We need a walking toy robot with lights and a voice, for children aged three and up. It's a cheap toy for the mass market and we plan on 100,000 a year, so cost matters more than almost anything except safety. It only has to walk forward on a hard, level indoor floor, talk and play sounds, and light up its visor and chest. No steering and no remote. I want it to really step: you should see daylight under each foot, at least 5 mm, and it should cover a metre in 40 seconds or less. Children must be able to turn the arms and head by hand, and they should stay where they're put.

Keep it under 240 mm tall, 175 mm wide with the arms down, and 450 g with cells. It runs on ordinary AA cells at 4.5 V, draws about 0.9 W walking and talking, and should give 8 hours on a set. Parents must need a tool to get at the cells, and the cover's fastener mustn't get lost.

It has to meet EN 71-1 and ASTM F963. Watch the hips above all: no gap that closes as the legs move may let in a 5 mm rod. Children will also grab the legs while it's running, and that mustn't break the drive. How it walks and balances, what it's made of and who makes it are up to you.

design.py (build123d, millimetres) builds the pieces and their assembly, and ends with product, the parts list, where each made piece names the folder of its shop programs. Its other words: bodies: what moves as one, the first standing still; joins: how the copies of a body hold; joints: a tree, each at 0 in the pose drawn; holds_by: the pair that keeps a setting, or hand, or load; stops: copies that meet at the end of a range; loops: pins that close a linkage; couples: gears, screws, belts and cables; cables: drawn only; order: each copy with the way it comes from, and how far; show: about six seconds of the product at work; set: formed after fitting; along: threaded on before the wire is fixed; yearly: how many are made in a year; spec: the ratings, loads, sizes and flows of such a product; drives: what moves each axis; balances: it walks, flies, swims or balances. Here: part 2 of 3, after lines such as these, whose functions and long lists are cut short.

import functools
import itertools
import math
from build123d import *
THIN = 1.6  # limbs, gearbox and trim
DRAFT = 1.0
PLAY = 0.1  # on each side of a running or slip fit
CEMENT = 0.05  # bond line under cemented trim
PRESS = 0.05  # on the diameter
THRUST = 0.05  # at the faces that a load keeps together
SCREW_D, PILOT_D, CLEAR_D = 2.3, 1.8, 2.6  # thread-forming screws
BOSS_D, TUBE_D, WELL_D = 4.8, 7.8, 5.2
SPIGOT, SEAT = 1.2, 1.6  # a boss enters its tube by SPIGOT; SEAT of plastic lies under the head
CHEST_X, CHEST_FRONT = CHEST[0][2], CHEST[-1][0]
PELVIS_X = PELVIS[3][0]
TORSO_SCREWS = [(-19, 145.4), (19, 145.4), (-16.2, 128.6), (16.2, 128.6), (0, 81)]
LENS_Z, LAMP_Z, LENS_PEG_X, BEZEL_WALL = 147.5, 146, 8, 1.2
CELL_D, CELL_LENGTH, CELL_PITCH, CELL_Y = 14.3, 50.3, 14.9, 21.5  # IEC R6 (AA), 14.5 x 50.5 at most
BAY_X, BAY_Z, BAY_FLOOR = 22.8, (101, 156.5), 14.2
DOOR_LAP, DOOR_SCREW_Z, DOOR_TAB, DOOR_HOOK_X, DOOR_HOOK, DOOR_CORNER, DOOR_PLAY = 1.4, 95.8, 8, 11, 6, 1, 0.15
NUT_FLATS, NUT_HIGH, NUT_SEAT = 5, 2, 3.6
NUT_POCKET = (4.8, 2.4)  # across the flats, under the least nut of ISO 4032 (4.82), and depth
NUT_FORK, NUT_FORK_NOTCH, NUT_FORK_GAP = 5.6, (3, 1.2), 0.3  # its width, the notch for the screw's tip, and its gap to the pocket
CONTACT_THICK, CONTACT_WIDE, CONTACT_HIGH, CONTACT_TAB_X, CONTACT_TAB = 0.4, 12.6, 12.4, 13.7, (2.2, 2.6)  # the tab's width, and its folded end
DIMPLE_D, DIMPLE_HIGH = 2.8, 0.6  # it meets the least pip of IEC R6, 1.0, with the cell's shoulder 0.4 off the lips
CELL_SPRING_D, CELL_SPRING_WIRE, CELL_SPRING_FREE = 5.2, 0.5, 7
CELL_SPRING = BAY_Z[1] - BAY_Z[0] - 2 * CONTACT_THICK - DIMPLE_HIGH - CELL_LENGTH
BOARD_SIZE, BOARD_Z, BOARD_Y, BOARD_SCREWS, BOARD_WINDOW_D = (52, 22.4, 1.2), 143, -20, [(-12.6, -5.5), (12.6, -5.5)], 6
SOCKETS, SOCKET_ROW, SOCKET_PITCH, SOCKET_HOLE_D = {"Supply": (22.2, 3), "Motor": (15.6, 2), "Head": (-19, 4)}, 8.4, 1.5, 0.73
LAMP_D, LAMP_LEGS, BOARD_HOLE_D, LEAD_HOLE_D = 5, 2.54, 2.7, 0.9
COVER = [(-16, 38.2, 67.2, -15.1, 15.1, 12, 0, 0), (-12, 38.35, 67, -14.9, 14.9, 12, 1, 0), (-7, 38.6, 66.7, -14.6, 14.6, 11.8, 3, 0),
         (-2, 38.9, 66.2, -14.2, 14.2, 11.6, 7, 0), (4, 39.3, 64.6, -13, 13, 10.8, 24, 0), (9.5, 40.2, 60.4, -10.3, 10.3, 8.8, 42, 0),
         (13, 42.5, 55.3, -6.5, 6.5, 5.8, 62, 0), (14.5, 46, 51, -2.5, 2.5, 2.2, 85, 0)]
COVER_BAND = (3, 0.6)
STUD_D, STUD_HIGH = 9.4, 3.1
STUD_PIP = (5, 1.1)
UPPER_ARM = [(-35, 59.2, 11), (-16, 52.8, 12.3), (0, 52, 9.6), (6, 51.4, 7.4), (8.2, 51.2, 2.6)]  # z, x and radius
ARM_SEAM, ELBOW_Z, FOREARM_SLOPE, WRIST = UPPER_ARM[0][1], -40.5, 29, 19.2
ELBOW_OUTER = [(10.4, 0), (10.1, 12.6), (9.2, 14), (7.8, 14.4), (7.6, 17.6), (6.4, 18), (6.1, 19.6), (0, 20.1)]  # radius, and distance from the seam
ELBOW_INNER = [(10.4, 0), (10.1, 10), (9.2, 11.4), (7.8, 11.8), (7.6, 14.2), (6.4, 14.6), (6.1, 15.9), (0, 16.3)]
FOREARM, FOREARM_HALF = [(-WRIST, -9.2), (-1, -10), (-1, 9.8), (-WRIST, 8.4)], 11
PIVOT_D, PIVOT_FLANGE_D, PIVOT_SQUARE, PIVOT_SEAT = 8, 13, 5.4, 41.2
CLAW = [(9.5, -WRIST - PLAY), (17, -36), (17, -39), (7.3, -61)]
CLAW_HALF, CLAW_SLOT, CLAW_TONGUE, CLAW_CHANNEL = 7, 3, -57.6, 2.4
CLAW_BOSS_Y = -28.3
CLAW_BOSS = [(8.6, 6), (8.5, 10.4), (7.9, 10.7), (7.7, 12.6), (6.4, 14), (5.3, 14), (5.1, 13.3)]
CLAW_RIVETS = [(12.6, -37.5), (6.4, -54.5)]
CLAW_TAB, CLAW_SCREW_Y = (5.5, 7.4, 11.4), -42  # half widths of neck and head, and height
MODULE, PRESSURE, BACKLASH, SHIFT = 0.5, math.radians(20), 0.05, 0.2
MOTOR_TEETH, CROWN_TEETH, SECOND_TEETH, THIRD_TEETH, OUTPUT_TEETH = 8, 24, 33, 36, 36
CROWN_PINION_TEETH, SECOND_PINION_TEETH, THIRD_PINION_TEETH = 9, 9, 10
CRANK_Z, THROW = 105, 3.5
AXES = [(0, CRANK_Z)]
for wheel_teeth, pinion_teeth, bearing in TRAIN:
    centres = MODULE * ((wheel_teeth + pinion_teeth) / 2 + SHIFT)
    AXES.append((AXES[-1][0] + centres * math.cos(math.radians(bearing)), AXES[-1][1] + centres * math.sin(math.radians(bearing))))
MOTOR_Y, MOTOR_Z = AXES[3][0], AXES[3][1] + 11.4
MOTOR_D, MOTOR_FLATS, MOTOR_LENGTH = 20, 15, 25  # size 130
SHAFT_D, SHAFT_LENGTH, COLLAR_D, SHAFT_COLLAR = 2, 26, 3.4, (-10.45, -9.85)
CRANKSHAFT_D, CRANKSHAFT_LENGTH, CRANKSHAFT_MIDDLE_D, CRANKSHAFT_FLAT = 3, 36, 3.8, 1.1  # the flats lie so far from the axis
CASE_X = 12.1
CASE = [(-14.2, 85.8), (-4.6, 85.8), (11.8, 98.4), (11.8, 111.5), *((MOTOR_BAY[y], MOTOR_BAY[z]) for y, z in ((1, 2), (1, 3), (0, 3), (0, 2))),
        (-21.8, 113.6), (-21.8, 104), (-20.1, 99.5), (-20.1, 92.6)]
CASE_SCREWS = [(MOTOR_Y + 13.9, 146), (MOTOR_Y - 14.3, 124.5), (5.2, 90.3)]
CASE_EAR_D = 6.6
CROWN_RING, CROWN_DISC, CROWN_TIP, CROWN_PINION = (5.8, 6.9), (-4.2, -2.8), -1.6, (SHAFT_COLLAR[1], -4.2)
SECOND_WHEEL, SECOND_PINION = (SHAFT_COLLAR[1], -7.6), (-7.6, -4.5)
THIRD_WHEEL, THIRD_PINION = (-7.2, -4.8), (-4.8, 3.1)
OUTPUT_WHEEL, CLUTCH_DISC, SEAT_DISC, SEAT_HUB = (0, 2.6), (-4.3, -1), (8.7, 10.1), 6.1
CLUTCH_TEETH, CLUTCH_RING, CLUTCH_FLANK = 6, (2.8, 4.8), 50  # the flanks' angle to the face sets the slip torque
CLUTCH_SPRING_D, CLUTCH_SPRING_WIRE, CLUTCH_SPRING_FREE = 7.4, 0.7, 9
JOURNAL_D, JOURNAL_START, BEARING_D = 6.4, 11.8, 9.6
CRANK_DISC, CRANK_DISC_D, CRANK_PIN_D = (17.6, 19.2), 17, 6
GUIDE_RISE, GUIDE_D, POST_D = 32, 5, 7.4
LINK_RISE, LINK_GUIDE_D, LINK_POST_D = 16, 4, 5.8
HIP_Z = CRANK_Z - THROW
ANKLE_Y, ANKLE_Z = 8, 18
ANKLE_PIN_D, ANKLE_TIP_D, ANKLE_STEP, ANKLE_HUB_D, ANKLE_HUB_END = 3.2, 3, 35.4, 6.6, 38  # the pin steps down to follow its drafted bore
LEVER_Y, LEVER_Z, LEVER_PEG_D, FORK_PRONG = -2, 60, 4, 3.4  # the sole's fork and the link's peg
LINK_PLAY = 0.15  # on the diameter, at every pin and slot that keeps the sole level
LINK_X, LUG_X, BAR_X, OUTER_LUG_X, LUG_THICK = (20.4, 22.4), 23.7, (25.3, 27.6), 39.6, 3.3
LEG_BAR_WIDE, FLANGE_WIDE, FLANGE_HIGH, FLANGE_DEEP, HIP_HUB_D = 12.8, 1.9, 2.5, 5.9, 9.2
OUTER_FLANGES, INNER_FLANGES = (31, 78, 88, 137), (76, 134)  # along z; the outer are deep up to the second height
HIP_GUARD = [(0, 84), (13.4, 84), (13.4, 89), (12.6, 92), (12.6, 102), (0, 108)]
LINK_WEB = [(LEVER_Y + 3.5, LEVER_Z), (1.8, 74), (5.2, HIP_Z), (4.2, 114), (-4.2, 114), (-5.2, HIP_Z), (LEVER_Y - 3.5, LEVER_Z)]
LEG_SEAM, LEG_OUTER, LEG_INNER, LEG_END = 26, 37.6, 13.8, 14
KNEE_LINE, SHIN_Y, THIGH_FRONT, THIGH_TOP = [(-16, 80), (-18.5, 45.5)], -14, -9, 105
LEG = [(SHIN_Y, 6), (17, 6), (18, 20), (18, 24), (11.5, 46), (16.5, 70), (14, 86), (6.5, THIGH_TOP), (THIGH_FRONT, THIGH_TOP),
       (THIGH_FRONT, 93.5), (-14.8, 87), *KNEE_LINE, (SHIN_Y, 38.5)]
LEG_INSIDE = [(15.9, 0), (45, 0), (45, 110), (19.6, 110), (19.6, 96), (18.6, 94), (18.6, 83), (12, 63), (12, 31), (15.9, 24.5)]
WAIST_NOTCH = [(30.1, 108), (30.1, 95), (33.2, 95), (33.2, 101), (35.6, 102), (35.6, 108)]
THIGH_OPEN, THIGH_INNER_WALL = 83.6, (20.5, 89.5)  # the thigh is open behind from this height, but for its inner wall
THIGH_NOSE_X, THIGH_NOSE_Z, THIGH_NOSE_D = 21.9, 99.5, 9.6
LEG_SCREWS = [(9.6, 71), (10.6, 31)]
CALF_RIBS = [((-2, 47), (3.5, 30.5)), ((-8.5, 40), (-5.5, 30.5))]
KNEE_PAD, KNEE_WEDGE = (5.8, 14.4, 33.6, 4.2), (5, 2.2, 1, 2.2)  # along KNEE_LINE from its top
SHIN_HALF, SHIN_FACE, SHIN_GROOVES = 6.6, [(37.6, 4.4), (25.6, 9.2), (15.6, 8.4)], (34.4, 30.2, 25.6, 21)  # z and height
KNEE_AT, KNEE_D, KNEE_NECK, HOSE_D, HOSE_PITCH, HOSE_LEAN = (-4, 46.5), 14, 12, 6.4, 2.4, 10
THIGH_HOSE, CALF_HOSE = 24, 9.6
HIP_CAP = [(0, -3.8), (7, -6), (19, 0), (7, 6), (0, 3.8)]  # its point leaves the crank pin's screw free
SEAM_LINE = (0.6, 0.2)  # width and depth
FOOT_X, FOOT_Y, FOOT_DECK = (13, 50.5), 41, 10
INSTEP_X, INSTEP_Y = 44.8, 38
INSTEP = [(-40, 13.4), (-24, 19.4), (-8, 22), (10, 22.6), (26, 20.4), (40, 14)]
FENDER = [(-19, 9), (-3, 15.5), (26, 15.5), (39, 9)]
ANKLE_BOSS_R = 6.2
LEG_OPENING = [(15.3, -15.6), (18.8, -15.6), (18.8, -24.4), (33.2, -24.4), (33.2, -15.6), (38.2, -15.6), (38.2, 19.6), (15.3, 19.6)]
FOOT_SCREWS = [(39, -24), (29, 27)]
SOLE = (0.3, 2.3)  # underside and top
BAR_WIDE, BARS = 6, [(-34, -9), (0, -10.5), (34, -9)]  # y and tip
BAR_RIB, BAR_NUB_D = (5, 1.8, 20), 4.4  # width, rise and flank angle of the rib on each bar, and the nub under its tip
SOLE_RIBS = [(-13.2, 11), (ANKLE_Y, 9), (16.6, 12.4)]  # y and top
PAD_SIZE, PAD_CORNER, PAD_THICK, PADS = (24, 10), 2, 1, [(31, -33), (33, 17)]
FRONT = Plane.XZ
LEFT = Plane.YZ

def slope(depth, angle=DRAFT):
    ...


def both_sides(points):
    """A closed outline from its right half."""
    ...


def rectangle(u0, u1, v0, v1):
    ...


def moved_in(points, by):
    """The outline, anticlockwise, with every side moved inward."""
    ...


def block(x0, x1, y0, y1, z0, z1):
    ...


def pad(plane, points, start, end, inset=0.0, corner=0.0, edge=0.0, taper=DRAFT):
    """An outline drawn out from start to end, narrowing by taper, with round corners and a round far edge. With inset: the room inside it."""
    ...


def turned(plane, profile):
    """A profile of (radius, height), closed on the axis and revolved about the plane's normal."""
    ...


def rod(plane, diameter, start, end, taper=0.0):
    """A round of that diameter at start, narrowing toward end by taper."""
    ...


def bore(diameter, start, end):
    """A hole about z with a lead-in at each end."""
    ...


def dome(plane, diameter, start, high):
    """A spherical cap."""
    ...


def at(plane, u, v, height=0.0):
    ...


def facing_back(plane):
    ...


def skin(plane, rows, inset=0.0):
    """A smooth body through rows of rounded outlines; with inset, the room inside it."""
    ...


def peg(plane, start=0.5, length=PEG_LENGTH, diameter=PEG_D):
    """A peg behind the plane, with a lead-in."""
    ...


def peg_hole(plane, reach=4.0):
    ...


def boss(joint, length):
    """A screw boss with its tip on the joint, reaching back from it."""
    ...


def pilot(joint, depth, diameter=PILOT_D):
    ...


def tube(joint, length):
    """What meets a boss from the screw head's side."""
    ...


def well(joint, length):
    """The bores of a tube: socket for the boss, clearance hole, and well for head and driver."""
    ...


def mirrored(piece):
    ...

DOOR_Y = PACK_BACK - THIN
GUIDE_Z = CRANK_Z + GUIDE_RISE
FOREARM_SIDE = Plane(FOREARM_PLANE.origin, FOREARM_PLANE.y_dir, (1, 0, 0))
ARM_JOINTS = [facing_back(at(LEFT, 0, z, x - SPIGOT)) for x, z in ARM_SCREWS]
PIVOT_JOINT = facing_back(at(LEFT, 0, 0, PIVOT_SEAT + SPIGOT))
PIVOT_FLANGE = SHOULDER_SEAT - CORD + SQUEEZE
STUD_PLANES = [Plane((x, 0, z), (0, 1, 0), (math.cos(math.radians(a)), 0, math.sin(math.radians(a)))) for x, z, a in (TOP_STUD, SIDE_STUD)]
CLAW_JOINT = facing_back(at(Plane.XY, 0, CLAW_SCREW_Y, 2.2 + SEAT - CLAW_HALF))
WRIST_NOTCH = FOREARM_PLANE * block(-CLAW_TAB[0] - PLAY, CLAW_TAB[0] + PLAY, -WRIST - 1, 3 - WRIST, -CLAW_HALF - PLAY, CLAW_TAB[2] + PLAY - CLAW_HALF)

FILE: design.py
@functools.cache
def arm(inset=0.0):
    """The left arm; with inset, the room inside it."""
    rings = [Wire.make_circle(r - inset * (1, 1, 1, 0.8, 0.3)[k], Plane((x, 0, z - inset * (0, 0, 0, 0.6, 1)[k])))
             for k, (z, x, r) in enumerate(UPPER_ARM)]
    with BuildPart() as part:
        add(Solid.make_loft(rings, ruled=True))
        add(turned(at(LEFT, 0, ELBOW_Z, ARM_SEAM),
                   [(max(r - inset, 0), way * max(x - inset, 0)) for way, half in ((-1, ELBOW_INNER[:0:-1]), (1, ELBOW_OUTER)) for r, x in half]))
        add([pad(FOREARM_SIDE, FOREARM, 0, way * FOREARM_HALF, inset, edge=3.4) for way in (-1, 1)])
    return part.part


def inside_of_seam(beyond=0.0):
    """All that lies on the body's side of the arm's seam."""
    line = [(x + beyond, z) for z, x, _ in UPPER_ARM]
    return pad(FRONT, [(0, -90), (line[0][0], -90), *line, (line[-1][0], 40), (0, 40)], -70, 70, taper=0)


@functools.cache
def arm_shell():
    with BuildPart() as part:
        add(arm())
        add([arm(THIN), WRIST_NOTCH], mode=Mode.SUBTRACT)
    return part.part


@functools.cache
def make_left_outer_arm():
    with BuildPart() as part:
        add([boss(joint, 24) for joint in ARM_JOINTS])
        add(arm(THIN / 2), mode=Mode.INTERSECT)
        add(arm_shell() - inside_of_seam())
        add([pilot(joint, depth) for joint, depth in zip(ARM_JOINTS, (19.4, 10.6))], mode=Mode.SUBTRACT)
    return part.part


@functools.cache
def make_left_inner_arm():
    with BuildPart() as part:
        add([*(tube(joint, 20) for joint in ARM_JOINTS), rod(PIVOT_JOINT, BOSS_D + 0.4, 0, -7.6, 0.5)])
        add(arm(THIN / 2), mode=Mode.INTERSECT)
        add(arm_shell() & inside_of_seam())
        # A pad with a square socket takes the shoulder pivot
        add(rod(LEFT, PIVOT_D + 2, PIVOT_SEAT, PIVOT_SEAT + 5, -DRAFT) - arm(THIN / 2))
        half = PIVOT_SQUARE / 2 + PLAY
        add(block(PIVOT_SEAT - 1, PIVOT_SEAT + SPIGOT, -half, half, -half, half), mode=Mode.SUBTRACT)
        add([pilot(PIVOT_JOINT, 9), *(well(joint, 22) for joint in ARM_JOINTS)], mode=Mode.SUBTRACT)
    return part.part


def make_right_outer_arm():
    return mirrored(make_left_outer_arm())


def make_right_inner_arm():
    return mirrored(make_left_inner_arm())


def pip(plane, grow=0.0):
    """A low cone that centres a stud."""
    (wide, high), sunk = STUD_PIP, 0.8
    return turned(plane.offset(grow), [(wide / 2 * (1 + sunk / high), -sunk), (0.4, high * (1 - 0.8 / wide))])


@functools.cache
def cover_body(inset=0.0):
    with BuildPart() as part:
        add(skin(Plane.XY, COVER, inset))
        if inset <= 0:
            add([pip(plane, -inset) for plane in STUD_PLANES])
    return part.part


def make_shoulder_cover():
    z, x0, x1, y0, y1, corner, *_ = COVER[0]
    high, proud = COVER_BAND
    _, arm_x, arm_r = UPPER_ARM[1]
    with BuildPart() as part:
        add(cover_body())
        add(pad(Plane.XY, rectangle(x0 - 0.1, x1 + proud, y0 - proud, y1 + proud), z, z + high, corner=corner + 0.3, taper=3))
        # A flat strip bears on the torso and a pad inside it on the arm, so that the friction ring keeps its whole squeeze
        add(pad(Plane.XY, rectangle(CHEST_X - slope(z + PIVOT_D / 2, 0.55), x0 + 3, -5.6, 5.6), z, 5.6, corner=0.8, taper=0.55))
        thrust = pad(Plane.XY, rectangle(x0, PIVOT_SEAT - slope(PIVOT_D, 0.55), -5.6, 5.6), -PIVOT_D / 2 - 2, 12, taper=-0.55)
        # Two ribs bear on the upper arm
        ribs = [pad(Plane.XY, rectangle(arm_x - 0.6, arm_x + 0.6, side * (arm_r + PLAY), side * 20), z, 8, taper=-0.6) for side in (-1, 1)]
        add(cover_body(THIN).cut(thrust, *ribs), mode=Mode.SUBTRACT)
        add(rod(LEFT, PIVOT_D + 2 * PLAY, x0 - 1, PIVOT_SEAT + 2), mode=Mode.SUBTRACT)
    return part.part


def stud_seat(plane, inset=-CEMENT):
    """The cover as it lies under a stud, in the stud's own frame."""
    return plane.location.inverse() * cover_body(inset)


def stud(plane):
    with BuildPart() as part:
        add([dome(Plane.XY, STUD_D, 0, STUD_HIGH), rod(Plane.XY, STUD_D, 0, -3, -8)])
        add(stud_seat(plane), mode=Mode.SUBTRACT)
    return part.part


def make_top_stud():
    return stud(STUD_PLANES[0])


def make_side_stud():
    return stud(STUD_PLANES[1])


def make_shoulder_pivot():
    """A flanged peg: it pins the cover to the arm, and is trapped between the halves of the torso."""
    half = PIVOT_SQUARE / 2
    with BuildPart() as part:
        add(turned(LEFT, [(PIVOT_FLANGE_D / 2, PIVOT_FLANGE - THIN), (PIVOT_FLANGE_D / 2, PIVOT_FLANGE), (PIVOT_D / 2, PIVOT_FLANGE),
                          (PIVOT_D / 2, PIVOT_SEAT - 0.4), (PIVOT_D / 2 - 0.4, PIVOT_SEAT)]))
        add(pad(LEFT, rectangle(-half, half, -half, half), PIVOT_SEAT, PIVOT_SEAT + SPIGOT, corner=0.8, taper=0))
        add(turned(PIVOT_JOINT, [(CLEAR_D / 2, 0), (CLEAR_D / 2, SPIGOT + SEAT), (WELL_D / 2 - 0.1, SPIGOT + SEAT), (WELL_D / 2, 12)]),
            mode=Mode.SUBTRACT)
    return part.part


def claw_room(inset=0.0):
    (x0, y0), (x1, y1) = CLAW[2:]
    return moved_in(both_sides([*CLAW[:3], (x0 + (x1 - x0) * (CLAW_TONGUE - y0) / (y1 - y0), CLAW_TONGUE)]), THIN + inset)


def make_claw():
    neck, head, high = CLAW_TAB
    with BuildPart() as part:
        add(pad(Plane.XY, both_sides([*CLAW, (CLAW_SLOT, CLAW[-1][1]), (CLAW_SLOT, CLAW_TONGUE)]), -CLAW_HALF, CLAW_HALF, edge=0.5, taper=0.7))
        add(pad(Plane.XY, rectangle(-CLAW_SLOT - 0.2, CLAW_SLOT + 0.2, CLAW[-1][1] - 1, CLAW_BOSS_Y - 5), CLAW_HALF - CLAW_CHANNEL, CLAW_HALF + 1,
                taper=-DRAFT), mode=Mode.SUBTRACT)
        boss_plane = at(Plane.XY, 0, CLAW_BOSS_Y)
        add([turned(boss_plane, [(CLAW_BOSS[0][0], 4), *CLAW_BOSS[1:]]), dome(boss_plane, 9.6, CLAW_BOSS[-1][1], 2.2)])
        for x, y in both_sides(CLAW_RIVETS):
            add(rod(at(Plane.XY, x, y), 4.8, CLAW_HALF - 0.4, CLAW_HALF + 1), mode=Mode.SUBTRACT)
            add(dome(at(Plane.XY, x, y), 3.8, CLAW_HALF - 0.4, 1.5))
        # Hollow from below, with a boss for the lid's screw
        with BuildPart(mode=Mode.SUBTRACT):
            add(pad(Plane.XY, claw_room(), -CLAW_HALF, CLAW_HALF - THIN, taper=0.7))
            add(pad(Plane.XY, rectangle(-CLAW_SLOT - THIN, CLAW_SLOT + THIN, CLAW[-1][1], CLAW_BOSS_Y), CLAW_HALF - CLAW_CHANNEL - THIN, CLAW_HALF,
                    taper=-DRAFT), mode=Mode.SUBTRACT)
            add(rod(boss_plane, 12, 0, 11.8, DRAFT))
            add(boss(CLAW_JOINT, 8), mode=Mode.SUBTRACT)
        add(pilot(CLAW_JOINT, 6.2), mode=Mode.SUBTRACT)
        # The wrist tab is trapped between the halves of the arm
        behind = THIN + 2 * PLAY - WRIST
        add(pad(Plane.XY, rectangle(-head, head, behind, behind + 2), -CLAW_HALF, high - CLAW_HALF, taper=0.55))
        for side in (-1, 1):
            add(pad(Plane.XY, rectangle(side * (neck - THIN), side * neck, -WRIST - 1, behind + 1), -CLAW_HALF, high - CLAW_HALF, taper=0.55))
    return part.part


def make_claw_lid():
    # It shuts the claw from below
    with BuildPart() as part:
        add(pad(Plane.XY, claw_room(PLAY), -CLAW_HALF, THIN - CLAW_HALF, corner=0.8))
        add(rod(CLAW_JOINT, TUBE_D, -SPIGOT, 3, -DRAFT))
        add(well(CLAW_JOINT, 5), mode=Mode.SUBTRACT)
    return part.part


# ================================================================ legs and feet
LEG_JOINTS = [facing_back(at(LEFT, y, z, BAR_X[0] - SPIGOT)) for y, z in LEG_SCREWS]
KNEE_DOWN = (Vector(0, *KNEE_LINE[1]) - Vector(0, *KNEE_LINE[0])).normalized()
KNEE_PLANE = Plane((LEG_SEAM, *KNEE_LINE[0]), (1, 0, 0), KNEE_DOWN.cross(Vector(1, 0, 0)))
FOOT_JOINTS = [facing_back(at(Plane.XY, x, y, FOOT_DECK)) for x, y in FOOT_SCREWS]
ANKLE_PLANE = at(LEFT, ANKLE_Y, ANKLE_Z)
FOOT_PLAN = rectangle(FOOT_X[0] - 10, FOOT_X[1], -FOOT_Y, FOOT_Y)


def side_trim(side, bearing, distance):
    """A place on the leg's outer face, so far from the knee; its x points away from the knee."""
    way = Vector(0, math.cos(math.radians(bearing)), math.sin(math.radians(bearing)))
    return Plane(Vector(side * LEG_OUTER, *KNEE_AT) + way * distance, way, (side, 0, 0))


def trim_places(side):
    """Knee cap, thigh hose, hip cap and calf hose."""
    up, down = 90 - HOSE_LEAN, HOSE_LEAN - 90
    return [side_trim(side, 0, 0), side_trim(side, up, KNEE_NECK + PLAY), side_trim(side, up, KNEE_NECK + THIGH_HOSE + 4 * PLAY),
            side_trim(side, down, KNEE_NECK + PLAY)]


TRIM_PEGS = [[(0, -3), (0, 3)], [(3.6, 0), (THIGH_HOSE - 3.6, 0)], [(3, 0), (8, 0)], [(2.4, 0), (CALF_HOSE - 2.4, 0)]]


def off_knee(down, high):
    """A place in (y, z), so far down the thigh's front and so high over it."""
    place = KNEE_PLANE.from_local_coords((0, -down, high))
    return place.Y, place.Z


def shin_pad(half, inset=0.0):
    """Half of the curved pad on the shin; with inset, the room inside it."""
    (top, _), _, (bottom, _) = SHIN_FACE
    with BuildPart() as part:
        with BuildSketch(LEFT.offset(LEG_SEAM)):
            with BuildLine():
                face = ThreePointArc(*((SHIN_Y - high, z) for z, high in SHIN_FACE))
                Polyline(face @ 1, (SHIN_Y + 4, bottom), (SHIN_Y + 4, top), face @ 0)
            make_face()
            if inset:
                offset(amount=-inset, kind=Kind.INTERSECTION)
        extrude(amount=half * (SHIN_HALF - inset))
        draft(part.faces().sort_by(Axis.X)[1:-1], Plane((LEG_SEAM, 0, 0), z_dir=(half, 0, 0)), DRAFT)
    return part.part


def shin_grooves(half):
    face = Edge.make_three_point_arc(*((SHIN_Y - high, z) for z, high in SHIN_FACE))
    fronts = [face.find_intersection_points(Axis((0, z), (1, 0)))[0].X for z in SHIN_GROOVES]
    return [pad(LEFT, [(y + 0.5, z), (y - 0.8, z + 0.9), (y - 0.8, z - 0.9)], LEG_SEAM, LEG_SEAM + half * (SHIN_HALF + 1), taper=-DRAFT)
            for y, z in zip(fronts, SHIN_GROOVES)]


@functools.cache
def leg(half, inset=0.0):
    """The outer (1) or inner (-1) half of the left leg, with its half of the knee and shin pads; with inset, the room inside it."""
    wide, top, bottom, high = KNEE_PAD
    with BuildPart() as part:
        add(pad(LEFT, LEG, LEG_SEAM, LEG_OUTER if half > 0 else LEG_INNER, inset, edge=2.6))
        knee = [off_knee(top, -4), off_knee(top, high), off_knee(bottom, high), off_knee(bottom, -4)]
        add([pad(LEFT, knee, LEG_SEAM, LEG_SEAM + half * wide, inset, edge=0.9), shin_pad(half, inset)])
        if half < 0:
            add(pad(FRONT, moved_in(LEG_INSIDE, inset), -30, 30, taper=0), mode=Mode.INTERSECT)
            # A nose runs in a slot of the waist's floor, and keeps a 5 mm rod out of the gap before the thigh
            add(rod(at(LEFT, THIGH_FRONT, THIGH_NOSE_Z), THIGH_NOSE_D - 2 * inset, LEG_SEAM, THIGH_NOSE_X + inset, DRAFT))
    return part.part


def knee_wedge(half):
    """The relief that widens upward from the knee pad."""
    wide, narrow, start, thick = KNEE_WEDGE
    end = KNEE_PAD[1] + 0.8
    side = pad(LEFT, [off_knee(start, -0.8), off_knee(start, thick), off_knee(end, thick), off_knee(end, -0.8)], LEG_SEAM, LEG_SEAM + half * 8)
    return side & pad(KNEE_PLANE, both_sides([(narrow, -end - 0.5), (wide, 0.5 - start)]), -1, thick + 1, taper=0)


def leg_ends(half):
    """The openings at the ankle and at the hip."""
    far, behind = LEG_SEAM + half * 16, THIGH_FRONT + THIN + PLAY
    ankle = pad(LEFT, rectangle(-30, 30, 0, LEG_END), LEG_SEAM, far, taper=-DRAFT)
    hip = pad(LEFT, rectangle(behind, 30, THIGH_OPEN, 110), LEG_SEAM, WAIST_NOTCH[-1][0] if half > 0 else THIGH_INNER_WALL[0])
    return [ankle, hip] + [pad(LEFT, rectangle(behind, 30, THIGH_INNER_WALL[1], 110), LEG_SEAM, far, taper=-DRAFT)] * (half < 0)


def waist_notch():
    return pad(FRONT, WAIST_NOTCH, -THIGH_FRONT - 3, 30, taper=0)


def screw_web(start, end):
    """It ties the lower screw's boss to the calf."""
    y, z = LEG_SCREWS[1]
    return pad(LEFT, rectangle(y + 1.8, y + 8, z - 1.8, z + 2.4), start, end, taper=-0.6)


@functools.cache
def make_left_outer_leg():
    with BuildPart() as part:
        add([leg(1), knee_wedge(1)])
        add([leg(1, THIN), *leg_ends(1), waist_notch(), *shin_grooves(1)], mode=Mode.SUBTRACT)
        # The bosses pass through the leg bar and clamp it with their shoulders
        for joint in LEG_JOINTS:
            add([boss(joint, 5), rod(joint, BOSS_D + 1.2, BAR_X[0] - SPIGOT - BAR_X[1], BAR_X[0] - SPIGOT - LEG_OUTER + 1, -0.5)])
            add(pilot(joint, 11.6), mode=Mode.SUBTRACT)
        add(screw_web(BAR_X[1] + 0.4, LEG_OUTER) & leg(1, THIN / 2))
        add([peg_hole(at(place, u, v), 2.4) for place, pegs in zip(trim_places(1), TRIM_PEGS) for u, v in pegs], mode=Mode.SUBTRACT)
        # Ways for the ankle's hub, up from the leg's end, and for the crank pin's screw
        radius = ANKLE_HUB_D / 2 + PLAY
        add([rod(ANKLE_PLANE, 2 * radius, LEG_SEAM, LEG_OUTER + 1), rod(at(LEFT, 0, HIP_Z), 9, LEG_SEAM, LEG_OUTER + 1, -DRAFT),
             pad(LEFT, rectangle(ANKLE_Y - radius + 1, ANKLE_Y + radius - 1, 0, ANKLE_Z), LEG_SEAM, LEG_OUTER + 1, taper=0)], mode=Mode.SUBTRACT)
    return part.part


@functools.cache
def make_left_inner_leg():
    with BuildPart() as part:
        add([*(tube(joint, 14) for joint in LEG_JOINTS), screw_web(BAR_X[0] - 0.4, LEG_INNER)])
        # A rib keeps the levelling link in the sole's fork
        add(pad(LEFT, rectangle(LEVER_Y - 7, LEVER_Y + 6, LEVER_Z + 2, LEVER_Z + 3.2), LINK_X[0] - 0.3, LEG_INNER, taper=-0.5))
        add(leg(-1, THIN / 2), mode=Mode.INTERSECT)
        add([leg(-1) - leg(-1, THIN), knee_wedge(-1)])
        for ends in CALF_RIBS:
            with BuildSketch(LEFT.offset(LEG_INNER + 0.2)):
                SlotCenterPoint(((ends[0][0] + ends[1][0]) / 2, (ends[0][1] + ends[1][1]) / 2), ends[0], 3.6)
            extrude(amount=-2.6, taper=10)
        add([*leg_ends(-1), *shin_grooves(-1), *(well(joint, 14) for joint in LEG_JOINTS)], mode=Mode.SUBTRACT)
    return part.part


def make_right_outer_leg():
    return mirrored(make_left_outer_leg())


def make_right_inner_leg():
    return mirrored(make_left_inner_leg())


def hose(length, pegs):
    """A ribbed half round."""
    radius, ribs = HOSE_D / 2, round(length / HOSE_PITCH)
    rib = [(radius - 1, 0), (radius - 1, 0.3), (radius, 0.8), (radius, HOSE_PITCH - 0.8), (radius - 1, HOSE_PITCH - 0.3)]
    with BuildPart() as part:
        add(turned(LEFT, [rib[0], *((r, k * HOSE_PITCH + x) for k in range(ribs) for r, x in rib[1:]), (radius - 1, length)]))
        split(bisect_by=Plane.XY)
        add([peg(at(Plane.XY, u, v), length=1.8) for u, v in pegs])
    return part.part


def make_thigh_hose():
    return hose(THIGH_HOSE, TRIM_PEGS[1])


def make_calf_hose():
    return hose(CALF_HOSE, TRIM_PEGS[3])


def make_knee_cap():
    with BuildPart() as part:
        for bearing in (90 - HOSE_LEAN, HOSE_LEAN - 90):
            add(pad(Plane.XY.rotated((0, 0, bearing)), rectangle(3, KNEE_NECK, -HOSE_D / 2, HOSE_D / 2), 0, 2.6, edge=1.2, taper=2))
        add(turned(Plane.XY, [(KNEE_D / 2, 0), (KNEE_D / 2 - 0.2, 2.9), (KNEE_D / 2 - 0.8, 3.4)]))
        add(dome(Plane.XY, 9, 3.4, 1))
        add(rod(Plane.XY, KNEE_D - 3.6, 0, 1.9, DRAFT), mode=Mode.SUBTRACT)
        add([peg(at(Plane.XY, u, v), 2.2, 1.8) for u, v in TRIM_PEGS[0]])
    return part.part


def make_hip_cap():
    with BuildPart() as part:
        add(pad(Plane.XY, HIP_CAP, 0, 1.5, corner=1.6, edge=0.9, taper=2))
        add([peg(at(Plane.XY, u, v), length=1.8) for u, v in TRIM_PEGS[2]])
    return part.part


@functools.cache
def instep(inset=0.0):
    """The left foot's upper with the boss over the ankle; with inset, the room inside it."""
    with BuildPart() as part:
        with BuildSketch(LEFT):
            with BuildLine():
                top = Spline(*((y, z - inset * 1.05) for y, z in INSTEP))
                Polyline(top @ 1, (INSTEP[-1][0], 0), (INSTEP[0][0], 0), top @ 0)
            make_face()
        extrude(amount=FOOT_X[1])
        add(pad(Plane.XY, rectangle(FOOT_X[0], INSTEP_X, -INSTEP_Y, INSTEP_Y), FOOT_DECK, 30, inset, corner=2.4, taper=2), mode=Mode.INTERSECT)
        if not inset:
            fillet(part.faces().sort_by(Axis.Z)[-1].edges(), 1.2)
        radius, foot = ANKLE_BOSS_R - inset, FENDER[1][1] + PLAY
        arch = [rod(ANKLE_PLANE, 2 * radius, LEG_OUTER - 1, FOOT_X[1]),
                block(LEG_OUTER - 1, FOOT_X[1], ANKLE_Y - radius, ANKLE_Y + radius, foot, ANKLE_Z)]
        add(arch[0].fuse(arch[1]) & pad(Plane.XY, rectangle(0, FOOT_X[1] - inset, -50, 50), foot, 30, taper=0.6))
    return part.part


def toe_line():
    """The leg's seam runs on over the toe as a fine groove."""
    return block(LEG_SEAM - SEAM_LINE[0] / 2, LEG_SEAM + SEAM_LINE[0] / 2, -FOOT_Y - 1, LEG_OPENING[2][1] + 1, 0, 30)


def pin_notch():
    half = ANKLE_PIN_D / 2 + 0.2
    return pad(LEFT, rectangle(ANKLE_Y - half, ANKLE_Y + half, 12, ANKLE_Z + half), FOOT_X[1] - 3, FOOT_X[1] + 1, taper=0)


@functools.cache
def make_left_foot_upper():
    with BuildPart() as part:
        add([boss(joint, 14) for joint in FOOT_JOINTS])
        add(instep(THIN / 2), mode=Mode.INTERSECT)
        add(instep() - instep(THIN))
        add(toe_line() - instep(SEAM_LINE[1]), mode=Mode.SUBTRACT)
        room = ANKLE_BOSS_R - THIN + slope(ANKLE_Z - FOOT_DECK, 0.6)
        add(pad(Plane.XY, rectangle(INSTEP_X - 3, INSTEP_X + 1, ANKLE_Y - room, ANKLE_Y + room), FOOT_DECK, ANKLE_Z, taper=0.6), mode=Mode.SUBTRACT)
        add([pad(Plane.XY, LEG_OPENING, 5, 30, taper=0), pin_notch(), *(pilot(joint, 6.6) for joint in FOOT_JOINTS)], mode=Mode.SUBTRACT)
    return part.part


def make_right_foot_upper():
    return mirrored(make_left_foot_upper())


@functools.cache
def foot_rim(inset=0.0):
    with BuildPart() as part:
        add(pad(Plane.XY, FOOT_PLAN, 1, FOOT_DECK, inset, corner=4.4, edge=1.2, taper=1.5))
        fender = pad(Plane.XY, rectangle(INSTEP_X + 0.2, FOOT_X[1] - 0.35, -30, FOOT_Y - 4), 6, 20, inset)
        add(fender & pad(LEFT, moved_in([(FENDER[0][0], 2), (FENDER[-1][0], 2), *FENDER[::-1]], inset), 30, 60, taper=0))
    return part.part


@functools.cache
def make_left_foot_rim():
    with BuildPart() as part:
        add(foot_rim())
        add([foot_rim(THIN), toe_line() - pad(Plane.XY, FOOT_PLAN, 1, 30, SEAM_LINE[1], taper=1.5)], mode=Mode.SUBTRACT)
        add(pad(Plane.XY, rectangle(-10, FOOT_X[0], -50, 50), 0, 20, taper=-0.6), mode=Mode.SUBTRACT)
        # The deck is open over the sole's wall and lugs
        wall, end, lugs = FOOT_X[0] + THIN + PLAY, FOOT_Y - THIN - 0.3, OUTER_LUG_X + 2
        add(pad(Plane.XY, [(0, -end), (wall, -end), (wall, -17), (lugs, -17), (lugs, 20), (wall, 20), (wall, end), (0, end)], 5, 12, taper=0),
            mode=Mode.SUBTRACT)
        add([rod(joint, CLEAR_D, -1, 3) for joint in FOOT_JOINTS], mode=Mode.SUBTRACT)
    return part.part


def make_right_foot_rim():
    return mirrored(make_left_foot_rim())


def lug(x, outline):
    """A plate that stands on the sole and thins upward."""
    thinning = pad(Plane.XY, rectangle(x - LUG_THICK / 2, x + LUG_THICK / 2, -20, 20), 1, LEVER_Z + 10, taper=0.55)
    return pad(LEFT, outline, x - 2, x + 2, taper=0) & thinning


def ankle_hole():
    """Through both lugs of the sole, with a lead-in."""
    slip, tight, mouth = (ANKLE_TIP_D + PRESS) / 2, (ANKLE_PIN_D - PRESS) / 2, OUTER_LUG_X + LUG_THICK / 2
    return turned(ANKLE_PLANE, [(slip, LUG_X - 2), (slip, BAR_X[1]), (tight, ANKLE_STEP), (tight, mouth - 0.6), (tight + 0.6, mouth),
                                (tight + 2.5, 90)])

@functools.cache
def make_left_sole():
    slot, floor, top = (LEVER_PEG_D + LINK_PLAY) / 2, LEVER_Z - 1.2, LEVER_Z + 5
    prong = [(slot, floor), (slot, top - 2), (slot + 1, top), (slot + 2.2, top), (slot + FORK_PRONG, floor + 2)]
    fork = [*((LEVER_Y + y, z) for y, z in prong[::-1]), *((LEVER_Y - y, z) for y, z in prong)]
    cheek = [(ANKLE_Y + 6, 1), (ANKLE_Y + 4, ANKLE_Z + 1), (ANKLE_Y + 1.8, ANKLE_Z + 3.8)]
    rib_wide, rib_rise, rib_flank = BAR_RIB
    with BuildPart() as part:
        add(pad(Plane.XY, moved_in(FOOT_PLAN, THIN + 0.15), *SOLE, corner=2.8, taper=0))
        split(bisect_by=LEFT.offset(FOOT_X[0]))
        add(pad(Plane.XY, rectangle(FOOT_X[0] + 0.02, FOOT_X[0] + THIN, THIN + 0.45 - FOOT_Y, FOOT_Y - THIN - 0.45), 1, FOOT_DECK, taper=0.6))
        # Three bars reach in under the centre of mass; those of the lifted foot pass 3.2 or more over the ribs of the other
        for y, tip in BARS:
            add(pad(Plane.XY, rectangle(tip, FOOT_X[0] + 4, y - BAR_WIDE / 2, y + BAR_WIDE / 2), SOLE[0], SOLE[1] - 0.2, corner=2.2, edge=0.6,
                    taper=2))
            ramp = [(tip + 2, 1), (FOOT_X[0] + 1, 1), (FOOT_X[0] + 1, SOLE[1] + rib_rise), (tip + 2, SOLE[1] - 0.2)]
            flanks = pad(Plane.XY, rectangle(-20, 20, y - rib_wide / 2, y + rib_wide / 2), 1, SOLE[1] + rib_rise + 1, taper=rib_flank)
            add(pad(FRONT, ramp, -y - BAR_WIDE, BAR_WIDE - y, taper=0) & flanks)
            add(rod(at(Plane.XY, tip + BAR_NUB_D / 2 + PLAY, y), BAR_NUB_D, SOLE[0], 0, 30))
        # Ankle lugs; the inner one rises to a fork for the levelling link
        add(lug(LUG_X, [(fork[-1][0] - 1.5, 1), *cheek, (5, ANKLE_Z + 6), *fork]))
        add(rod(at(LEFT, LEVER_Y, floor), 2 * slot, LUG_X - 2, LUG_X + 2), mode=Mode.SUBTRACT)
        add(lug(OUTER_LUG_X, [*cheek, *((2 * ANKLE_Y - y, z) for y, z in cheek[::-1])]))
        # Cross ribs stiffen the sole
        for y, high in SOLE_RIBS:
            end = [(FOOT_X[0] + 1, 1), (OUTER_LUG_X, 1), (OUTER_LUG_X - 0.3, high), (LEG_OPENING[0][0] + 0.4, high), (FOOT_X[0] + 1, FOOT_DECK - 1.6)]
            add(pad(FRONT, end, -y - 2, 2 - y, taper=0) & pad(Plane.XY, rectangle(0, FOOT_X[1], y - THIN / 2, y + THIN / 2), 1, 20, taper=0.55))
        add(ankle_hole(), mode=Mode.SUBTRACT)
        for joint in FOOT_JOINTS:
            add(rod(joint, TUBE_D, THIN, FOOT_DECK - 1, -DRAFT))
            add(turned(joint, [(CLEAR_D / 2, 0), (CLEAR_D / 2, THIN + SEAT), (WELL_D / 2, THIN + SEAT), (WELL_D / 2 + 0.15, FOOT_DECK)]),
                mode=Mode.SUBTRACT)
        with BuildSketch(Plane.XY.offset(PAD_THICK)):
            with Locations(*PADS):
                RectangleRounded(PAD_SIZE[0] + 0.4, PAD_SIZE[1] + 0.4, PAD_CORNER + 0.2)
        extrude(amount=-PAD_THICK, mode=Mode.SUBTRACT)
    return part.part


def make_right_sole():
    return mirrored(make_left_sole())


def make_sole_pad():
    # It grips the floor
    with BuildPart() as part:
        with BuildSketch():
            RectangleRounded(*PAD_SIZE, PAD_CORNER)
        extrude(amount=PAD_THICK)
    return part.part


def strip(start, end, wide):
    """The sketch of a bar with round ends, in (y, z)."""
    with BuildSketch() as sketch:
        SlotCenterPoint(((start[0] + end[0]) / 2, (start[1] + end[1]) / 2), end, wide)
    return sketch.sketch


@functools.cache
def make_left_leg_bar():
    """It hangs on the crank pin, slides on the guide post, and carries the levelling link, the leg's shells and the ankle."""
    slot = [(0, HIP_Z + GUIDE_RISE + way * (THROW + 0.3)) for way in (-1, 1)]
    half, face = LEG_BAR_WIDE / 2, BAR_X[1]
    bend, deep_end, low_start, top = OUTER_FLANGES
    hip = at(LEFT, 0, HIP_Z)
    flanges = [[(side * (half - FLANGE_WIDE), top), (side * half, top), (side * half, bend - drop), (ANKLE_Y + side * 2.6, ANKLE_Z + side),
                (ANKLE_Y + side * 0.4, ANKLE_Z + side), (side * (half - FLANGE_WIDE), bend - drop - side * 0.6)] for side, drop in ((-1, 3), (1, 0))]
    with BuildPart() as part:
        with BuildSketch(LEFT.offset(BAR_X[0])):
            add([strip((0, bend), slot[1], LEG_BAR_WIDE), strip((0, bend), (ANKLE_Y, ANKLE_Z), 9)])
            add([strip((0, z), (y - 0.6, z), 8.2) for y, z in LEG_SCREWS])
            Polygon(*moved_in([*flanges[0][1:4], *flanges[1][3:0:-1]], 0), align=None)
            # The guard runs in a slot of the back, and keeps a 5 mm rod out of the gap behind the thigh
            Polygon(*HIP_GUARD, align=None)
            add(strip(*slot, GUIDE_D + LINK_PLAY), mode=Mode.SUBTRACT)
            with Locations(*LEG_SCREWS):
                Circle(BOSS_D / 2 + PLAY, mode=Mode.SUBTRACT)
        extrude(amount=face - BAR_X[0])
        # Flanges from ankle to guide keep the body from leaning while it stands on this leg
        heights = pad(FRONT, [(face, 0), (face + FLANGE_DEEP, 0), (face + FLANGE_DEEP, deep_end), (face + FLANGE_HIGH, low_start),
                              (face + FLANGE_HIGH, top + 1), (face, top + 1)], -20, 20, taper=0)
        for flange in flanges:
            add(pad(LEFT, flange, face, face + FLANGE_DEEP + PLAY, taper=0.6) & heights)
            add(pad(LEFT, rectangle(flange[0][0], flange[1][0], *INNER_FLANGES), BAR_X[0], BAR_X[0] - FLANGE_HIGH))
        # The hip's hub bears on the crank's disc, and is the link's pivot
        radius, shoulder, end = HIP_HUB_D / 2, LINK_X[1] + 2 * PLAY, CRANK_DISC[1] + THRUST
        add(turned(hip, [(radius - 0.3, end), (radius - 0.03, end + 0.3), (radius, shoulder), (radius + 0.6, shoulder), (radius + 0.7, BAR_X[0])]))
        add(rod(ANKLE_PLANE, ANKLE_HUB_D, ANKLE_HUB_END, face, -0.6))
        # Both bores have their size in the plate, and open with draft toward a lead-in
        for plane, diameter, mouth, out in ((hip, CRANK_PIN_D, end, -1), (ANKLE_PLANE, ANKLE_TIP_D, ANKLE_HUB_END, 1)):
            least = (diameter + LINK_PLAY) / 2
            most = least + slope(mouth - BAR_X[0], 0.55)
            add(turned(plane, [(least, BAR_X[0] - out * 3), (least, BAR_X[0]), (most, mouth - out * 0.3), (most + 0.3, mouth)]), mode=Mode.SUBTRACT)
    return part.part


def make_right_leg_bar():
    return mirrored(make_left_leg_bar())


@functools.cache
def make_left_levelling_link():
    """Its low guide swings its peg as far as the ankle: the sole stays level within 0.8 degrees, and its play adds 1.0 to 1.3."""
    slot = [(0, HIP_Z + LINK_RISE + way * (THROW + 0.3)) for way in (-1, 1)]
    with BuildPart() as part:
        with BuildSketch(LEFT.offset(LINK_X[0])):
            Polygon(*LINK_WEB, align=None)
            with Locations((LEVER_Y, LEVER_Z)):
                Circle(LINK_WEB[0][0] - LEVER_Y)
            with Locations((0, HIP_Z)):
                Circle(HIP_HUB_D / 2 + 2)
            add(strip(*slot, 8.4))
            add(strip(*slot, LINK_GUIDE_D + LINK_PLAY), mode=Mode.SUBTRACT)
        extrude(amount=LINK_X[1] - LINK_X[0])
        add(peg(facing_back(at(LEFT, LEVER_Y, LEVER_Z, LINK_X[1])), 0.5, BAR_X[0] - LINK_X[1] - 0.2, LEVER_PEG_D))
        add([at(LEFT, 0, HIP_Z) * bore(HIP_HUB_D + LINK_PLAY, *LINK_X), rod(at(LEFT, LEVER_Y, LEVER_Z), 1.6, 0, 40)], mode=Mode.SUBTRACT)
    return part.part


def make_right_levelling_link():
    return mirrored(make_left_levelling_link())


ANKLE_PIN_LENGTH = FOOT_X[1] - LUG_X + 2
ANKLE_PIN = [(ANKLE_TIP_D / 2 - 0.5, -ANKLE_PIN_LENGTH), (ANKLE_TIP_D / 2, 0.7 - ANKLE_PIN_LENGTH), (ANKLE_TIP_D / 2, ANKLE_STEP - FOOT_X[1] - 0.3),
             (ANKLE_PIN_D / 2, ANKLE_STEP - FOOT_X[1]), (ANKLE_PIN_D / 2, 0), (3, 0), (3, 0.6), (2.5, 1.1)]


def make_ankle_pin():
    # Its knurl holds in the sole's outer lug, and its tip slips into the inner one
    with BuildPart() as part:
        add(turned(Plane.XY, ANKLE_PIN))
    return part.part


# ================================================================ gearbox
CASE_JOINTS = [facing_back(at(LEFT, y, z, -SPIGOT)) for y, z in CASE_SCREWS]
MOTOR_PLANE = at(Plane.XY, 0, MOTOR_Y, MOTOR_Z)
# Standing on one leg presses the bar on the crank's disc and on the guide's washer; the end play lies on the other sides.
CRANK_PIN_END, GUIDE_END = BAR_X[1] + 2 * PLAY, BAR_X[1] + THRUST
LINK_GUIDE_Z = CRANK_Z + LINK_RISE


def involute(angle):
    return math.tan(angle) - angle


def half_tooth(teeth, shift, radius):
    """Half the angle that a tooth spans at that radius."""
    base = MODULE * teeth / 2 * math.cos(PRESSURE)
    at_pitch = (math.pi / 2 + 2 * shift * math.tan(PRESSURE) - BACKLASH / MODULE) / teeth
    return at_pitch + involute(PRESSURE) - involute(math.acos(min(base / radius, 1)))


def spur(teeth, faces, shift=0.0):
    """Involute teeth about z, one of them on +x."""
    pitch = MODULE * teeth / 2
    root, tip, base = pitch - MODULE * (1.25 - shift), pitch + MODULE * (1 + shift), pitch * math.cos(PRESSURE)
    radii = [root, (base + tip) / 2 - 0.1, tip] if root > base - 0.2 else [root, base, (2 * base + tip) / 3, tip]

    def side(n, way):
        angles = [2 * math.pi * n / teeth + way * half_tooth(teeth, shift, r) for r in radii]
        return [Vector(r * math.cos(a), r * math.sin(a), faces[0]) for r, a in zip(radii, angles)]

    edges = []
    for k in range(teeth):
        rising, falling, following = side(k, -1), side(k, 1), side(k + 1, -1)
        for flank in (rising, falling):
            edges += [Edge.make_line(*flank[:2])] * (len(flank) > 3) + [Edge.make_three_point_arc(*flank[-3:])]
        edges += [Edge.make_line(rising[-1], falling[-1]), Edge.make_line(falling[0], following[0])]
    return Solid.extrude(Face(Wire(edges)), (0, 0, faces[1] - faces[0]))


def crown_tooth():
    """A tooth of the face gear: at each radius it is the rack that rolls on the motor's pinion."""
    sections = []
    for radius in CROWN_RING:
        rolling = radius * MOTOR_TEETH / CROWN_TEETH
        angle = math.acos(MODULE * MOTOR_TEETH / 2 * math.cos(PRESSURE) / rolling)
        half = math.pi * radius / CROWN_TEETH - rolling * half_tooth(MOTOR_TEETH, SHIFT, rolling) - BACKLASH
        flank = [(min(half - (z + rolling) * math.tan(angle), 0.85), z) for z in (CROWN_DISC[1], CROWN_TIP)]
        sections.append(Wire.make_polygon([(radius, y, z) for y, z in both_sides(flank)]))
    return Solid.make_loft(sections, ruled=True)


def dogs(start, end, turn):
    """Clutch teeth with sloped flanks, rising from start to end. They are greased."""
    teeth = []
    for k in range(CLUTCH_TEETH):
        sections = []
        for radius in CLUTCH_RING:
            half, ramp = radius * math.tan(math.pi / CLUTCH_TEETH / 2) - 0.02, slope(end - start, 90 - CLUTCH_FLANK) / 2
            sections.append(Wire.make_polygon([(radius, y, z)
                                               for y, z in both_sides([(half + ramp, start), (half - ramp * 0.8, start + (end - start) * 0.9)])]))
        teeth.append(Solid.make_loft(sections, ruled=True).rotate(Axis.Z, (k + turn) * 360 / CLUTCH_TEETH))
    return teeth


def make_motor_pinion():
    with BuildPart() as part:
        add(spur(MOTOR_TEETH, (3.6, 8.6), SHIFT))
        add(rod(Plane.XY, 5.4, 2, 3.6))
        add(bore(SHAFT_D - PRESS, 2, 8.6), mode=Mode.SUBTRACT)
    return part.part


def make_crown_gear():
    with BuildPart() as part:
        add([spur(CROWN_PINION_TEETH, CROWN_PINION, SHIFT), rod(Plane.XY, 2 * CROWN_RING[1] + 0.6, *CROWN_DISC)])
        with PolarLocations(0, CROWN_TEETH):
            add(crown_tooth())
        add(bore(SHAFT_D - PRESS, CROWN_PINION[0], CROWN_DISC[1]), mode=Mode.SUBTRACT)
    return part.part


def make_second_gear():
    with BuildPart() as part:
        add([spur(SECOND_TEETH, SECOND_WHEEL), spur(SECOND_PINION_TEETH, SECOND_PINION, SHIFT)])
        add(bore(SHAFT_D - PRESS, SECOND_WHEEL[0], SECOND_PINION[1]), mode=Mode.SUBTRACT)
    return part.part


def make_third_gear():
    with BuildPart() as part:
        add([spur(THIRD_TEETH, THIRD_WHEEL), spur(THIRD_PINION_TEETH, THIRD_PINION, SHIFT),
             rod(Plane.XY, 4.2, THIRD_WHEEL[0], SHAFT_COLLAR[1], DRAFT)])
        add(bore(SHAFT_D - PRESS, SHAFT_COLLAR[1], THIRD_PINION[1]), mode=Mode.SUBTRACT)
    return part.part


def make_output_gear():
    """It is loose on the crankshaft; its dogs ride out of the hub's when the legs are held."""
    with BuildPart() as part:
        add([spur(OUTPUT_TEETH, OUTPUT_WHEEL), *dogs(OUTPUT_WHEEL[0], CLUTCH_DISC[1], 0.5), rod(Plane.XY, 5.6, OUTPUT_WHEEL[1], OUTPUT_WHEEL[1] + 2)])
        add(bore(CRANKSHAFT_MIDDLE_D + PLAY, OUTPUT_WHEEL[0], OUTPUT_WHEEL[1] + 2), mode=Mode.SUBTRACT)
    return part.part


def make_clutch_hub():
    with BuildPart() as part:
        add([rod(Plane.XY, 2 * CLUTCH_RING[1] + 0.8, *CLUTCH_DISC), *dogs(CLUTCH_DISC[1], OUTPUT_WHEEL[0], 0)])
        add(bore(CRANKSHAFT_D - PRESS, *CLUTCH_DISC), mode=Mode.SUBTRACT)
    return part.part


def make_spring_seat():
    with BuildPart() as part:
        add([rod(Plane.XY, CLUTCH_SPRING_D + 1.6, *SEAT_DISC), rod(Plane.XY, 5.6, SEAT_HUB, SEAT_DISC[0])])
        add(bore(CRANKSHAFT_D - PRESS, SEAT_HUB, SEAT_DISC[1]), mode=Mode.SUBTRACT)
    return part.part


def coil(diameter, wire, length):
    with BuildPart() as part:
        with BuildSketch():
            Circle(diameter / 2)
            Circle(diameter / 2 - wire, mode=Mode.SUBTRACT)
        extrude(amount=length)
    return part.part


def make_clutch_spring():
    return coil(CLUTCH_SPRING_D, CLUTCH_SPRING_WIRE, SEAT_DISC[0] - OUTPUT_WHEEL[1])


def shaft_profile(diameter, length, collar_d, collar):
    """A pointed shaft with a collar."""
    radius, end = diameter / 2, length / 2
    return [(radius - 0.25, -end), (radius, 0.4 - end), (radius, collar[0]), (collar_d / 2, collar[0]), (collar_d / 2, collar[1]),
            (radius, collar[1]), (radius, end - 0.4), (radius - 0.25, end)]


GEAR_SHAFT = shaft_profile(SHAFT_D, SHAFT_LENGTH, COLLAR_D, SHAFT_COLLAR)
CRANKSHAFT = shaft_profile(CRANKSHAFT_D, CRANKSHAFT_LENGTH, CRANKSHAFT_MIDDLE_D, (CLUTCH_DISC[1], SEAT_HUB))


def make_gear_shaft():
    """Its gear is pressed home on the collar, which also takes the crown gear's thrust against the case."""
    with BuildPart() as part:
        add(turned(Plane.XY, GEAR_SHAFT))
    return part.part


def make_crankshaft():
    """Clutch hub and spring seat stop on its shoulders, and a flat at each end sets the cranks half a turn apart."""
    with BuildPart() as part:
        add(turned(Plane.XY, CRANKSHAFT))
        flat = block(CRANKSHAFT_FLAT, CRANKSHAFT_D, -CRANKSHAFT_D, CRANKSHAFT_D, JOURNAL_START, CRANKSHAFT_LENGTH)
        add([flat, flat.mirror(Plane.XY)], mode=Mode.SUBTRACT)
    return part.part


def make_crank():
    """Journal, eccentric disc and pin; the disc shows between pelvis and thigh. The socket's flat is parallel to the throw."""
    pin = at(Plane.XY, THROW, 0)
    socket, floor = (CRANKSHAFT_D - PRESS) / 2, CRANKSHAFT_LENGTH / 2
    with BuildPart() as part:
        add(turned(Plane.XY, [(JOURNAL_D / 2 - 0.3, JOURNAL_START), (JOURNAL_D / 2, JOURNAL_START + 0.3), (JOURNAL_D / 2, CRANK_DISC[0])]))
        add(rod(pin, CRANK_DISC_D, *CRANK_DISC))
        add(peg(facing_back(pin.offset(CRANK_DISC[1])), 0, CRANK_PIN_END - CRANK_DISC[1], CRANK_PIN_D))
        with BuildPart(mode=Mode.SUBTRACT):
            add(rod(Plane.XY, 2 * socket, JOURNAL_START, floor))
            add(block(-2, 2, CRANKSHAFT_FLAT, 2, JOURNAL_START, floor), mode=Mode.SUBTRACT)
            add(turned(Plane.XY, [(socket + 0.3, JOURNAL_START), (CRANKSHAFT_FLAT - PLAY, JOURNAL_START + 0.8)]))
        add(pilot(pin.offset(CRANK_PIN_END), 8.8), mode=Mode.SUBTRACT)
    return part.part


def case(inset=0.0):
    return pad(LEFT, CASE, 0, CASE_X, inset, corner=2.4, taper=0.7)


def nut_fork():
    """It stands behind the door's nut, so that the screw can't push the nut out of its pocket."""
    end, (wide, deep) = DOOR_Y - NUT_SEAT - NUT_POCKET[1] - NUT_FORK_GAP, NUT_FORK_NOTCH
    prong = [(NUT_FORK / 2, 0), (NUT_FORK / 2, end), (wide / 2, end), (wide / 2, end - deep)]
    return pad(LEFT, [(y, DOOR_SCREW_Z + z) for z, y in both_sides(prong)], 0, THIN)


def motor_notches():
    """Seats for the bosses at both ends of the motor, and the way out for its tags."""
    top = MOTOR_LENGTH - 0.5
    return [rod(MOTOR_PLANE, 6 + THRUST, -3, 1), rod(MOTOR_PLANE, 10 + THRUST, top, top + 4),
            MOTOR_PLANE * block(-1.6, 1.6, -8.6, 8.6, top, top + 4)]


@functools.cache
def case_half():
    """What both halves of the gearbox share, on the +x side."""
    wall = CASE_X - THIN
    guide, link_guide, crank = at(LEFT, 0, GUIDE_Z), at(LEFT, 0, LINK_GUIDE_Z), at(LEFT, 0, CRANK_Z)
    with BuildPart() as part:
        add([case(), nut_fork()])
        add(case(THIN), mode=Mode.SUBTRACT)
        # A shelf under the motor and two ribs against its flat
        add(pad(LEFT, rectangle(MOTOR_Y - 11, MOTOR_Y + 11, MOTOR_Z - 1.3, MOTOR_Z - PLAY), 0, wall + 0.5, taper=-0.5))
        for z in (4, MOTOR_LENGTH - 5):
            add(block(MOTOR_FLATS / 2 + PLAY, wall + 0.5, MOTOR_Y - 11, MOTOR_Y + 11, MOTOR_Z + z - 0.6, MOTOR_Z + z + 0.6))
        add(motor_notches(), mode=Mode.SUBTRACT)
        # Blind bearings of the gear shafts
        for y, z in AXES[1:]:
            add(rod(at(LEFT, y, z), 5, wall + 0.5, SHAFT_LENGTH / 2 + 1.3, DRAFT))
            add(turned(at(LEFT, y, z), [(SHAFT_D / 2 + 0.35, wall), (SHAFT_D / 2 + 0.05, wall + 0.3), (SHAFT_D / 2 + 0.05, SHAFT_LENGTH / 2 + PLAY)]),
                mode=Mode.SUBTRACT)
        # Crank bearing, with a shoulder against the pelvis; its floor centres the crankshaft until the crank is on
        add(turned(crank, [(BEARING_D / 2 + 0.9, wall + 0.5), (BEARING_D / 2 + 0.8, PELVIS_X - 2.1), (BEARING_D / 2, PELVIS_X - 2.1),
                           (BEARING_D / 2, CRANK_DISC[0] - PLAY)]))
        floor, radius = JOURNAL_START - 0.3, CRANKSHAFT_D / 2 + 2 * PLAY
        add([rod(crank, JOURNAL_D + LINK_PLAY, floor, CRANK_DISC[0], -0.55),
             turned(crank, [(radius + 0.3, wall), (radius, wall + 0.3), (radius, floor)])],
            mode=Mode.SUBTRACT)
        # Hollow guide posts for the leg bar and the levelling link
        shoulder = BAR_X[0] - 2.5 * PLAY
        add(turned(guide, [(POST_D / 2 + 0.2, wall + 0.5), (POST_D / 2, shoulder), (GUIDE_D / 2, shoulder), (GUIDE_D / 2 - 0.025, GUIDE_END - 0.3),
                           (GUIDE_D / 2 - 0.3, GUIDE_END)]))
        add([rod(guide, 4.6, wall, shoulder - 4, DRAFT), pilot(guide.offset(GUIDE_END), 9)], mode=Mode.SUBTRACT)
        shoulder, end = LINK_X[0] - 2 * PLAY, LINK_X[1] + 2 * PLAY
        add(turned(link_guide, [(LINK_POST_D / 2 + 0.9, wall + 0.5), (LINK_POST_D / 2, shoulder), (LINK_GUIDE_D / 2, shoulder),
                                (LINK_GUIDE_D / 2, end - 0.4), (LINK_GUIDE_D / 2 - 0.4, end)]))
        add(rod(link_guide, 3.4, wall, shoulder - 1.6, 6), mode=Mode.SUBTRACT)
    return part.part


def make_left_gearbox_half():
    with BuildPart() as part:
        add(case_half())
        for joint in CASE_JOINTS:
            add([boss(joint, SPIGOT + 0.5), rod(joint, BOSS_D + 1, -SPIGOT, -8.4, DRAFT)])
            add(pilot(joint, 9), mode=Mode.SUBTRACT)
    return part.part


def make_right_gearbox_half():
    with BuildPart() as part:
        add(case_half().mirror(LEFT))
        for joint in CASE_JOINTS:
            add(rod(joint, CASE_EAR_D, -SPIGOT, SEAT))
            add(turned(joint, [(BOSS_D / 2 + PLAY, -SPIGOT), (BOSS_D / 2 + PLAY, 0), (CLEAR_D / 2, 0), (CLEAR_D / 2, SEAT)]), mode=Mode.SUBTRACT)
    return part.part


# ================================================================ electrics
CONTACT_CORNER, CONTACT_HOLE, CONTACT_BEND = 0.5, (2, 2.6), 0.4  # the pilot hole's size and height; inner radius of the tab's fold
CONTACT_FLAT_TAB = THIN - CONTACT_BEND + math.pi / 2 * (CONTACT_BEND + CONTACT_THICK / 2) + CONTACT_TAB[1]


def contact_tab_x(cells):
    return CELL_PITCH - CONTACT_TAB_X if cells == 1 else CONTACT_TAB_X - CELL_PITCH / 2


def contact_dimples(cells):
    """One on each cell's axis: it meets a plus pole, or centres a spring."""
    return [((k - (cells - 1) / 2) * CELL_PITCH, CELL_Y - BAY_FLOOR) for k in range(cells)]


def contact_outline(cells, tab=CONTACT_FLAT_TAB):
    """A plate across the ends of so many cells, standing on y = 0, with a tab that passes the bay's floor."""
    half, x0, x1 = (CONTACT_WIDE + (cells - 1) * CELL_PITCH) / 2, *(contact_tab_x(cells) + way * CONTACT_TAB[0] / 2 for way in (-1, 1))
    return [(-half, 0), (x0, 0), (x0, -tab), (x1, -tab), (x1, 0), (half, 0), (half, CONTACT_HIGH), (-half, CONTACT_HIGH)]


def contact(cells, folded=True):
    """The tab goes in straight, and is folded flat behind the floor."""
    straight, (wide, end) = THIN - CONTACT_BEND, CONTACT_TAB
    with BuildPart() as part:
        with BuildSketch() as sketch:
            Polygon(*contact_outline(cells, straight if folded else CONTACT_FLAT_TAB), align=None)
            fillet([corner for corner in sketch.vertices() if corner.Y > -straight / 2], CONTACT_CORNER)
            with Locations((0, CONTACT_HOLE[1])):
                Circle(CONTACT_HOLE[0] / 2, mode=Mode.SUBTRACT)
        extrude(amount=CONTACT_THICK)
        for x, y in contact_dimples(cells):
            dimple = [(DIMPLE_D / 2 + DIMPLE_HIGH, 0), (DIMPLE_D / 2, DIMPLE_HIGH)]
            add(turned(at(Plane.XY, x, y, CONTACT_THICK), dimple))
            add(turned(at(Plane.XY, x, y), dimple), mode=Mode.SUBTRACT)
        if folded:
            fold = Axis((0, -straight, CONTACT_THICK + CONTACT_BEND), (-1, 0, 0))
            revolve(part.faces().sort_by(Axis.Y)[0], fold, 90)
            x = contact_tab_x(cells)
            add(block(x - wide / 2, x + wide / 2, -THIN - CONTACT_THICK, -THIN, fold.position.Z, fold.position.Z + end))
    return part.part


def make_end_contact():
    return contact(1)


def make_bridge_contact():
    return contact(2)


def make_cell_spring():
    return coil(CELL_SPRING_D, CELL_SPRING_WIRE, CELL_SPRING)


LAMP_AT = (0, LAMP_Z - BOARD_Z)
BOARD_WINDOWS = [(x, z - BOARD_Z) for x, z in TORSO_SCREWS[:2]]  # two bosses of the torso pass through


def socket_pins(ways):
    return [(k - (ways - 1) / 2) * SOCKET_PITCH for k in range(ways)]


def make_voice_board():
    with BuildPart() as part:
        with BuildSketch():
            Rectangle(*BOARD_SIZE[:2])
            with Locations(*BOARD_SCREWS):
                Circle(BOARD_HOLE_D / 2, mode=Mode.SUBTRACT)
            with Locations(*BOARD_WINDOWS):
                Circle(BOARD_WINDOW_D / 2, mode=Mode.SUBTRACT)
            with Locations(LAMP_AT), GridLocations(LAMP_LEGS, 0, 2, 1):
                Circle(LEAD_HOLE_D / 2, mode=Mode.SUBTRACT)
            with Locations(*((x + pin, SOCKET_ROW) for x, ways in SOCKETS.values() for pin in socket_pins(ways))):
                Circle(SOCKET_HOLE_D / 2, mode=Mode.SUBTRACT)
        extrude(amount=BOARD_SIZE[2])
    return part.part


# ================================================================ bought parts
def make_screw(length, diameter=SCREW_D):
    """Pan-head thread-forming screw."""
    head = 0.95 * diameter
    with BuildPart() as part:
        add(turned(Plane.XY, [(0.1 * diameter, -length), (diameter / 2, 0.8 * diameter - length), (diameter / 2, 0), (head, 0),
                              (head, 0.48 * diameter), (0.63 * diameter, 0.83 * diameter)]))
    return part.part


def make_washer_screw():
    """PWA 2.3 x 8."""
    with BuildPart() as part:
        add([make_screw(8), rod(Plane.XY, 8.5, 0, 0.6)])
    return part.part
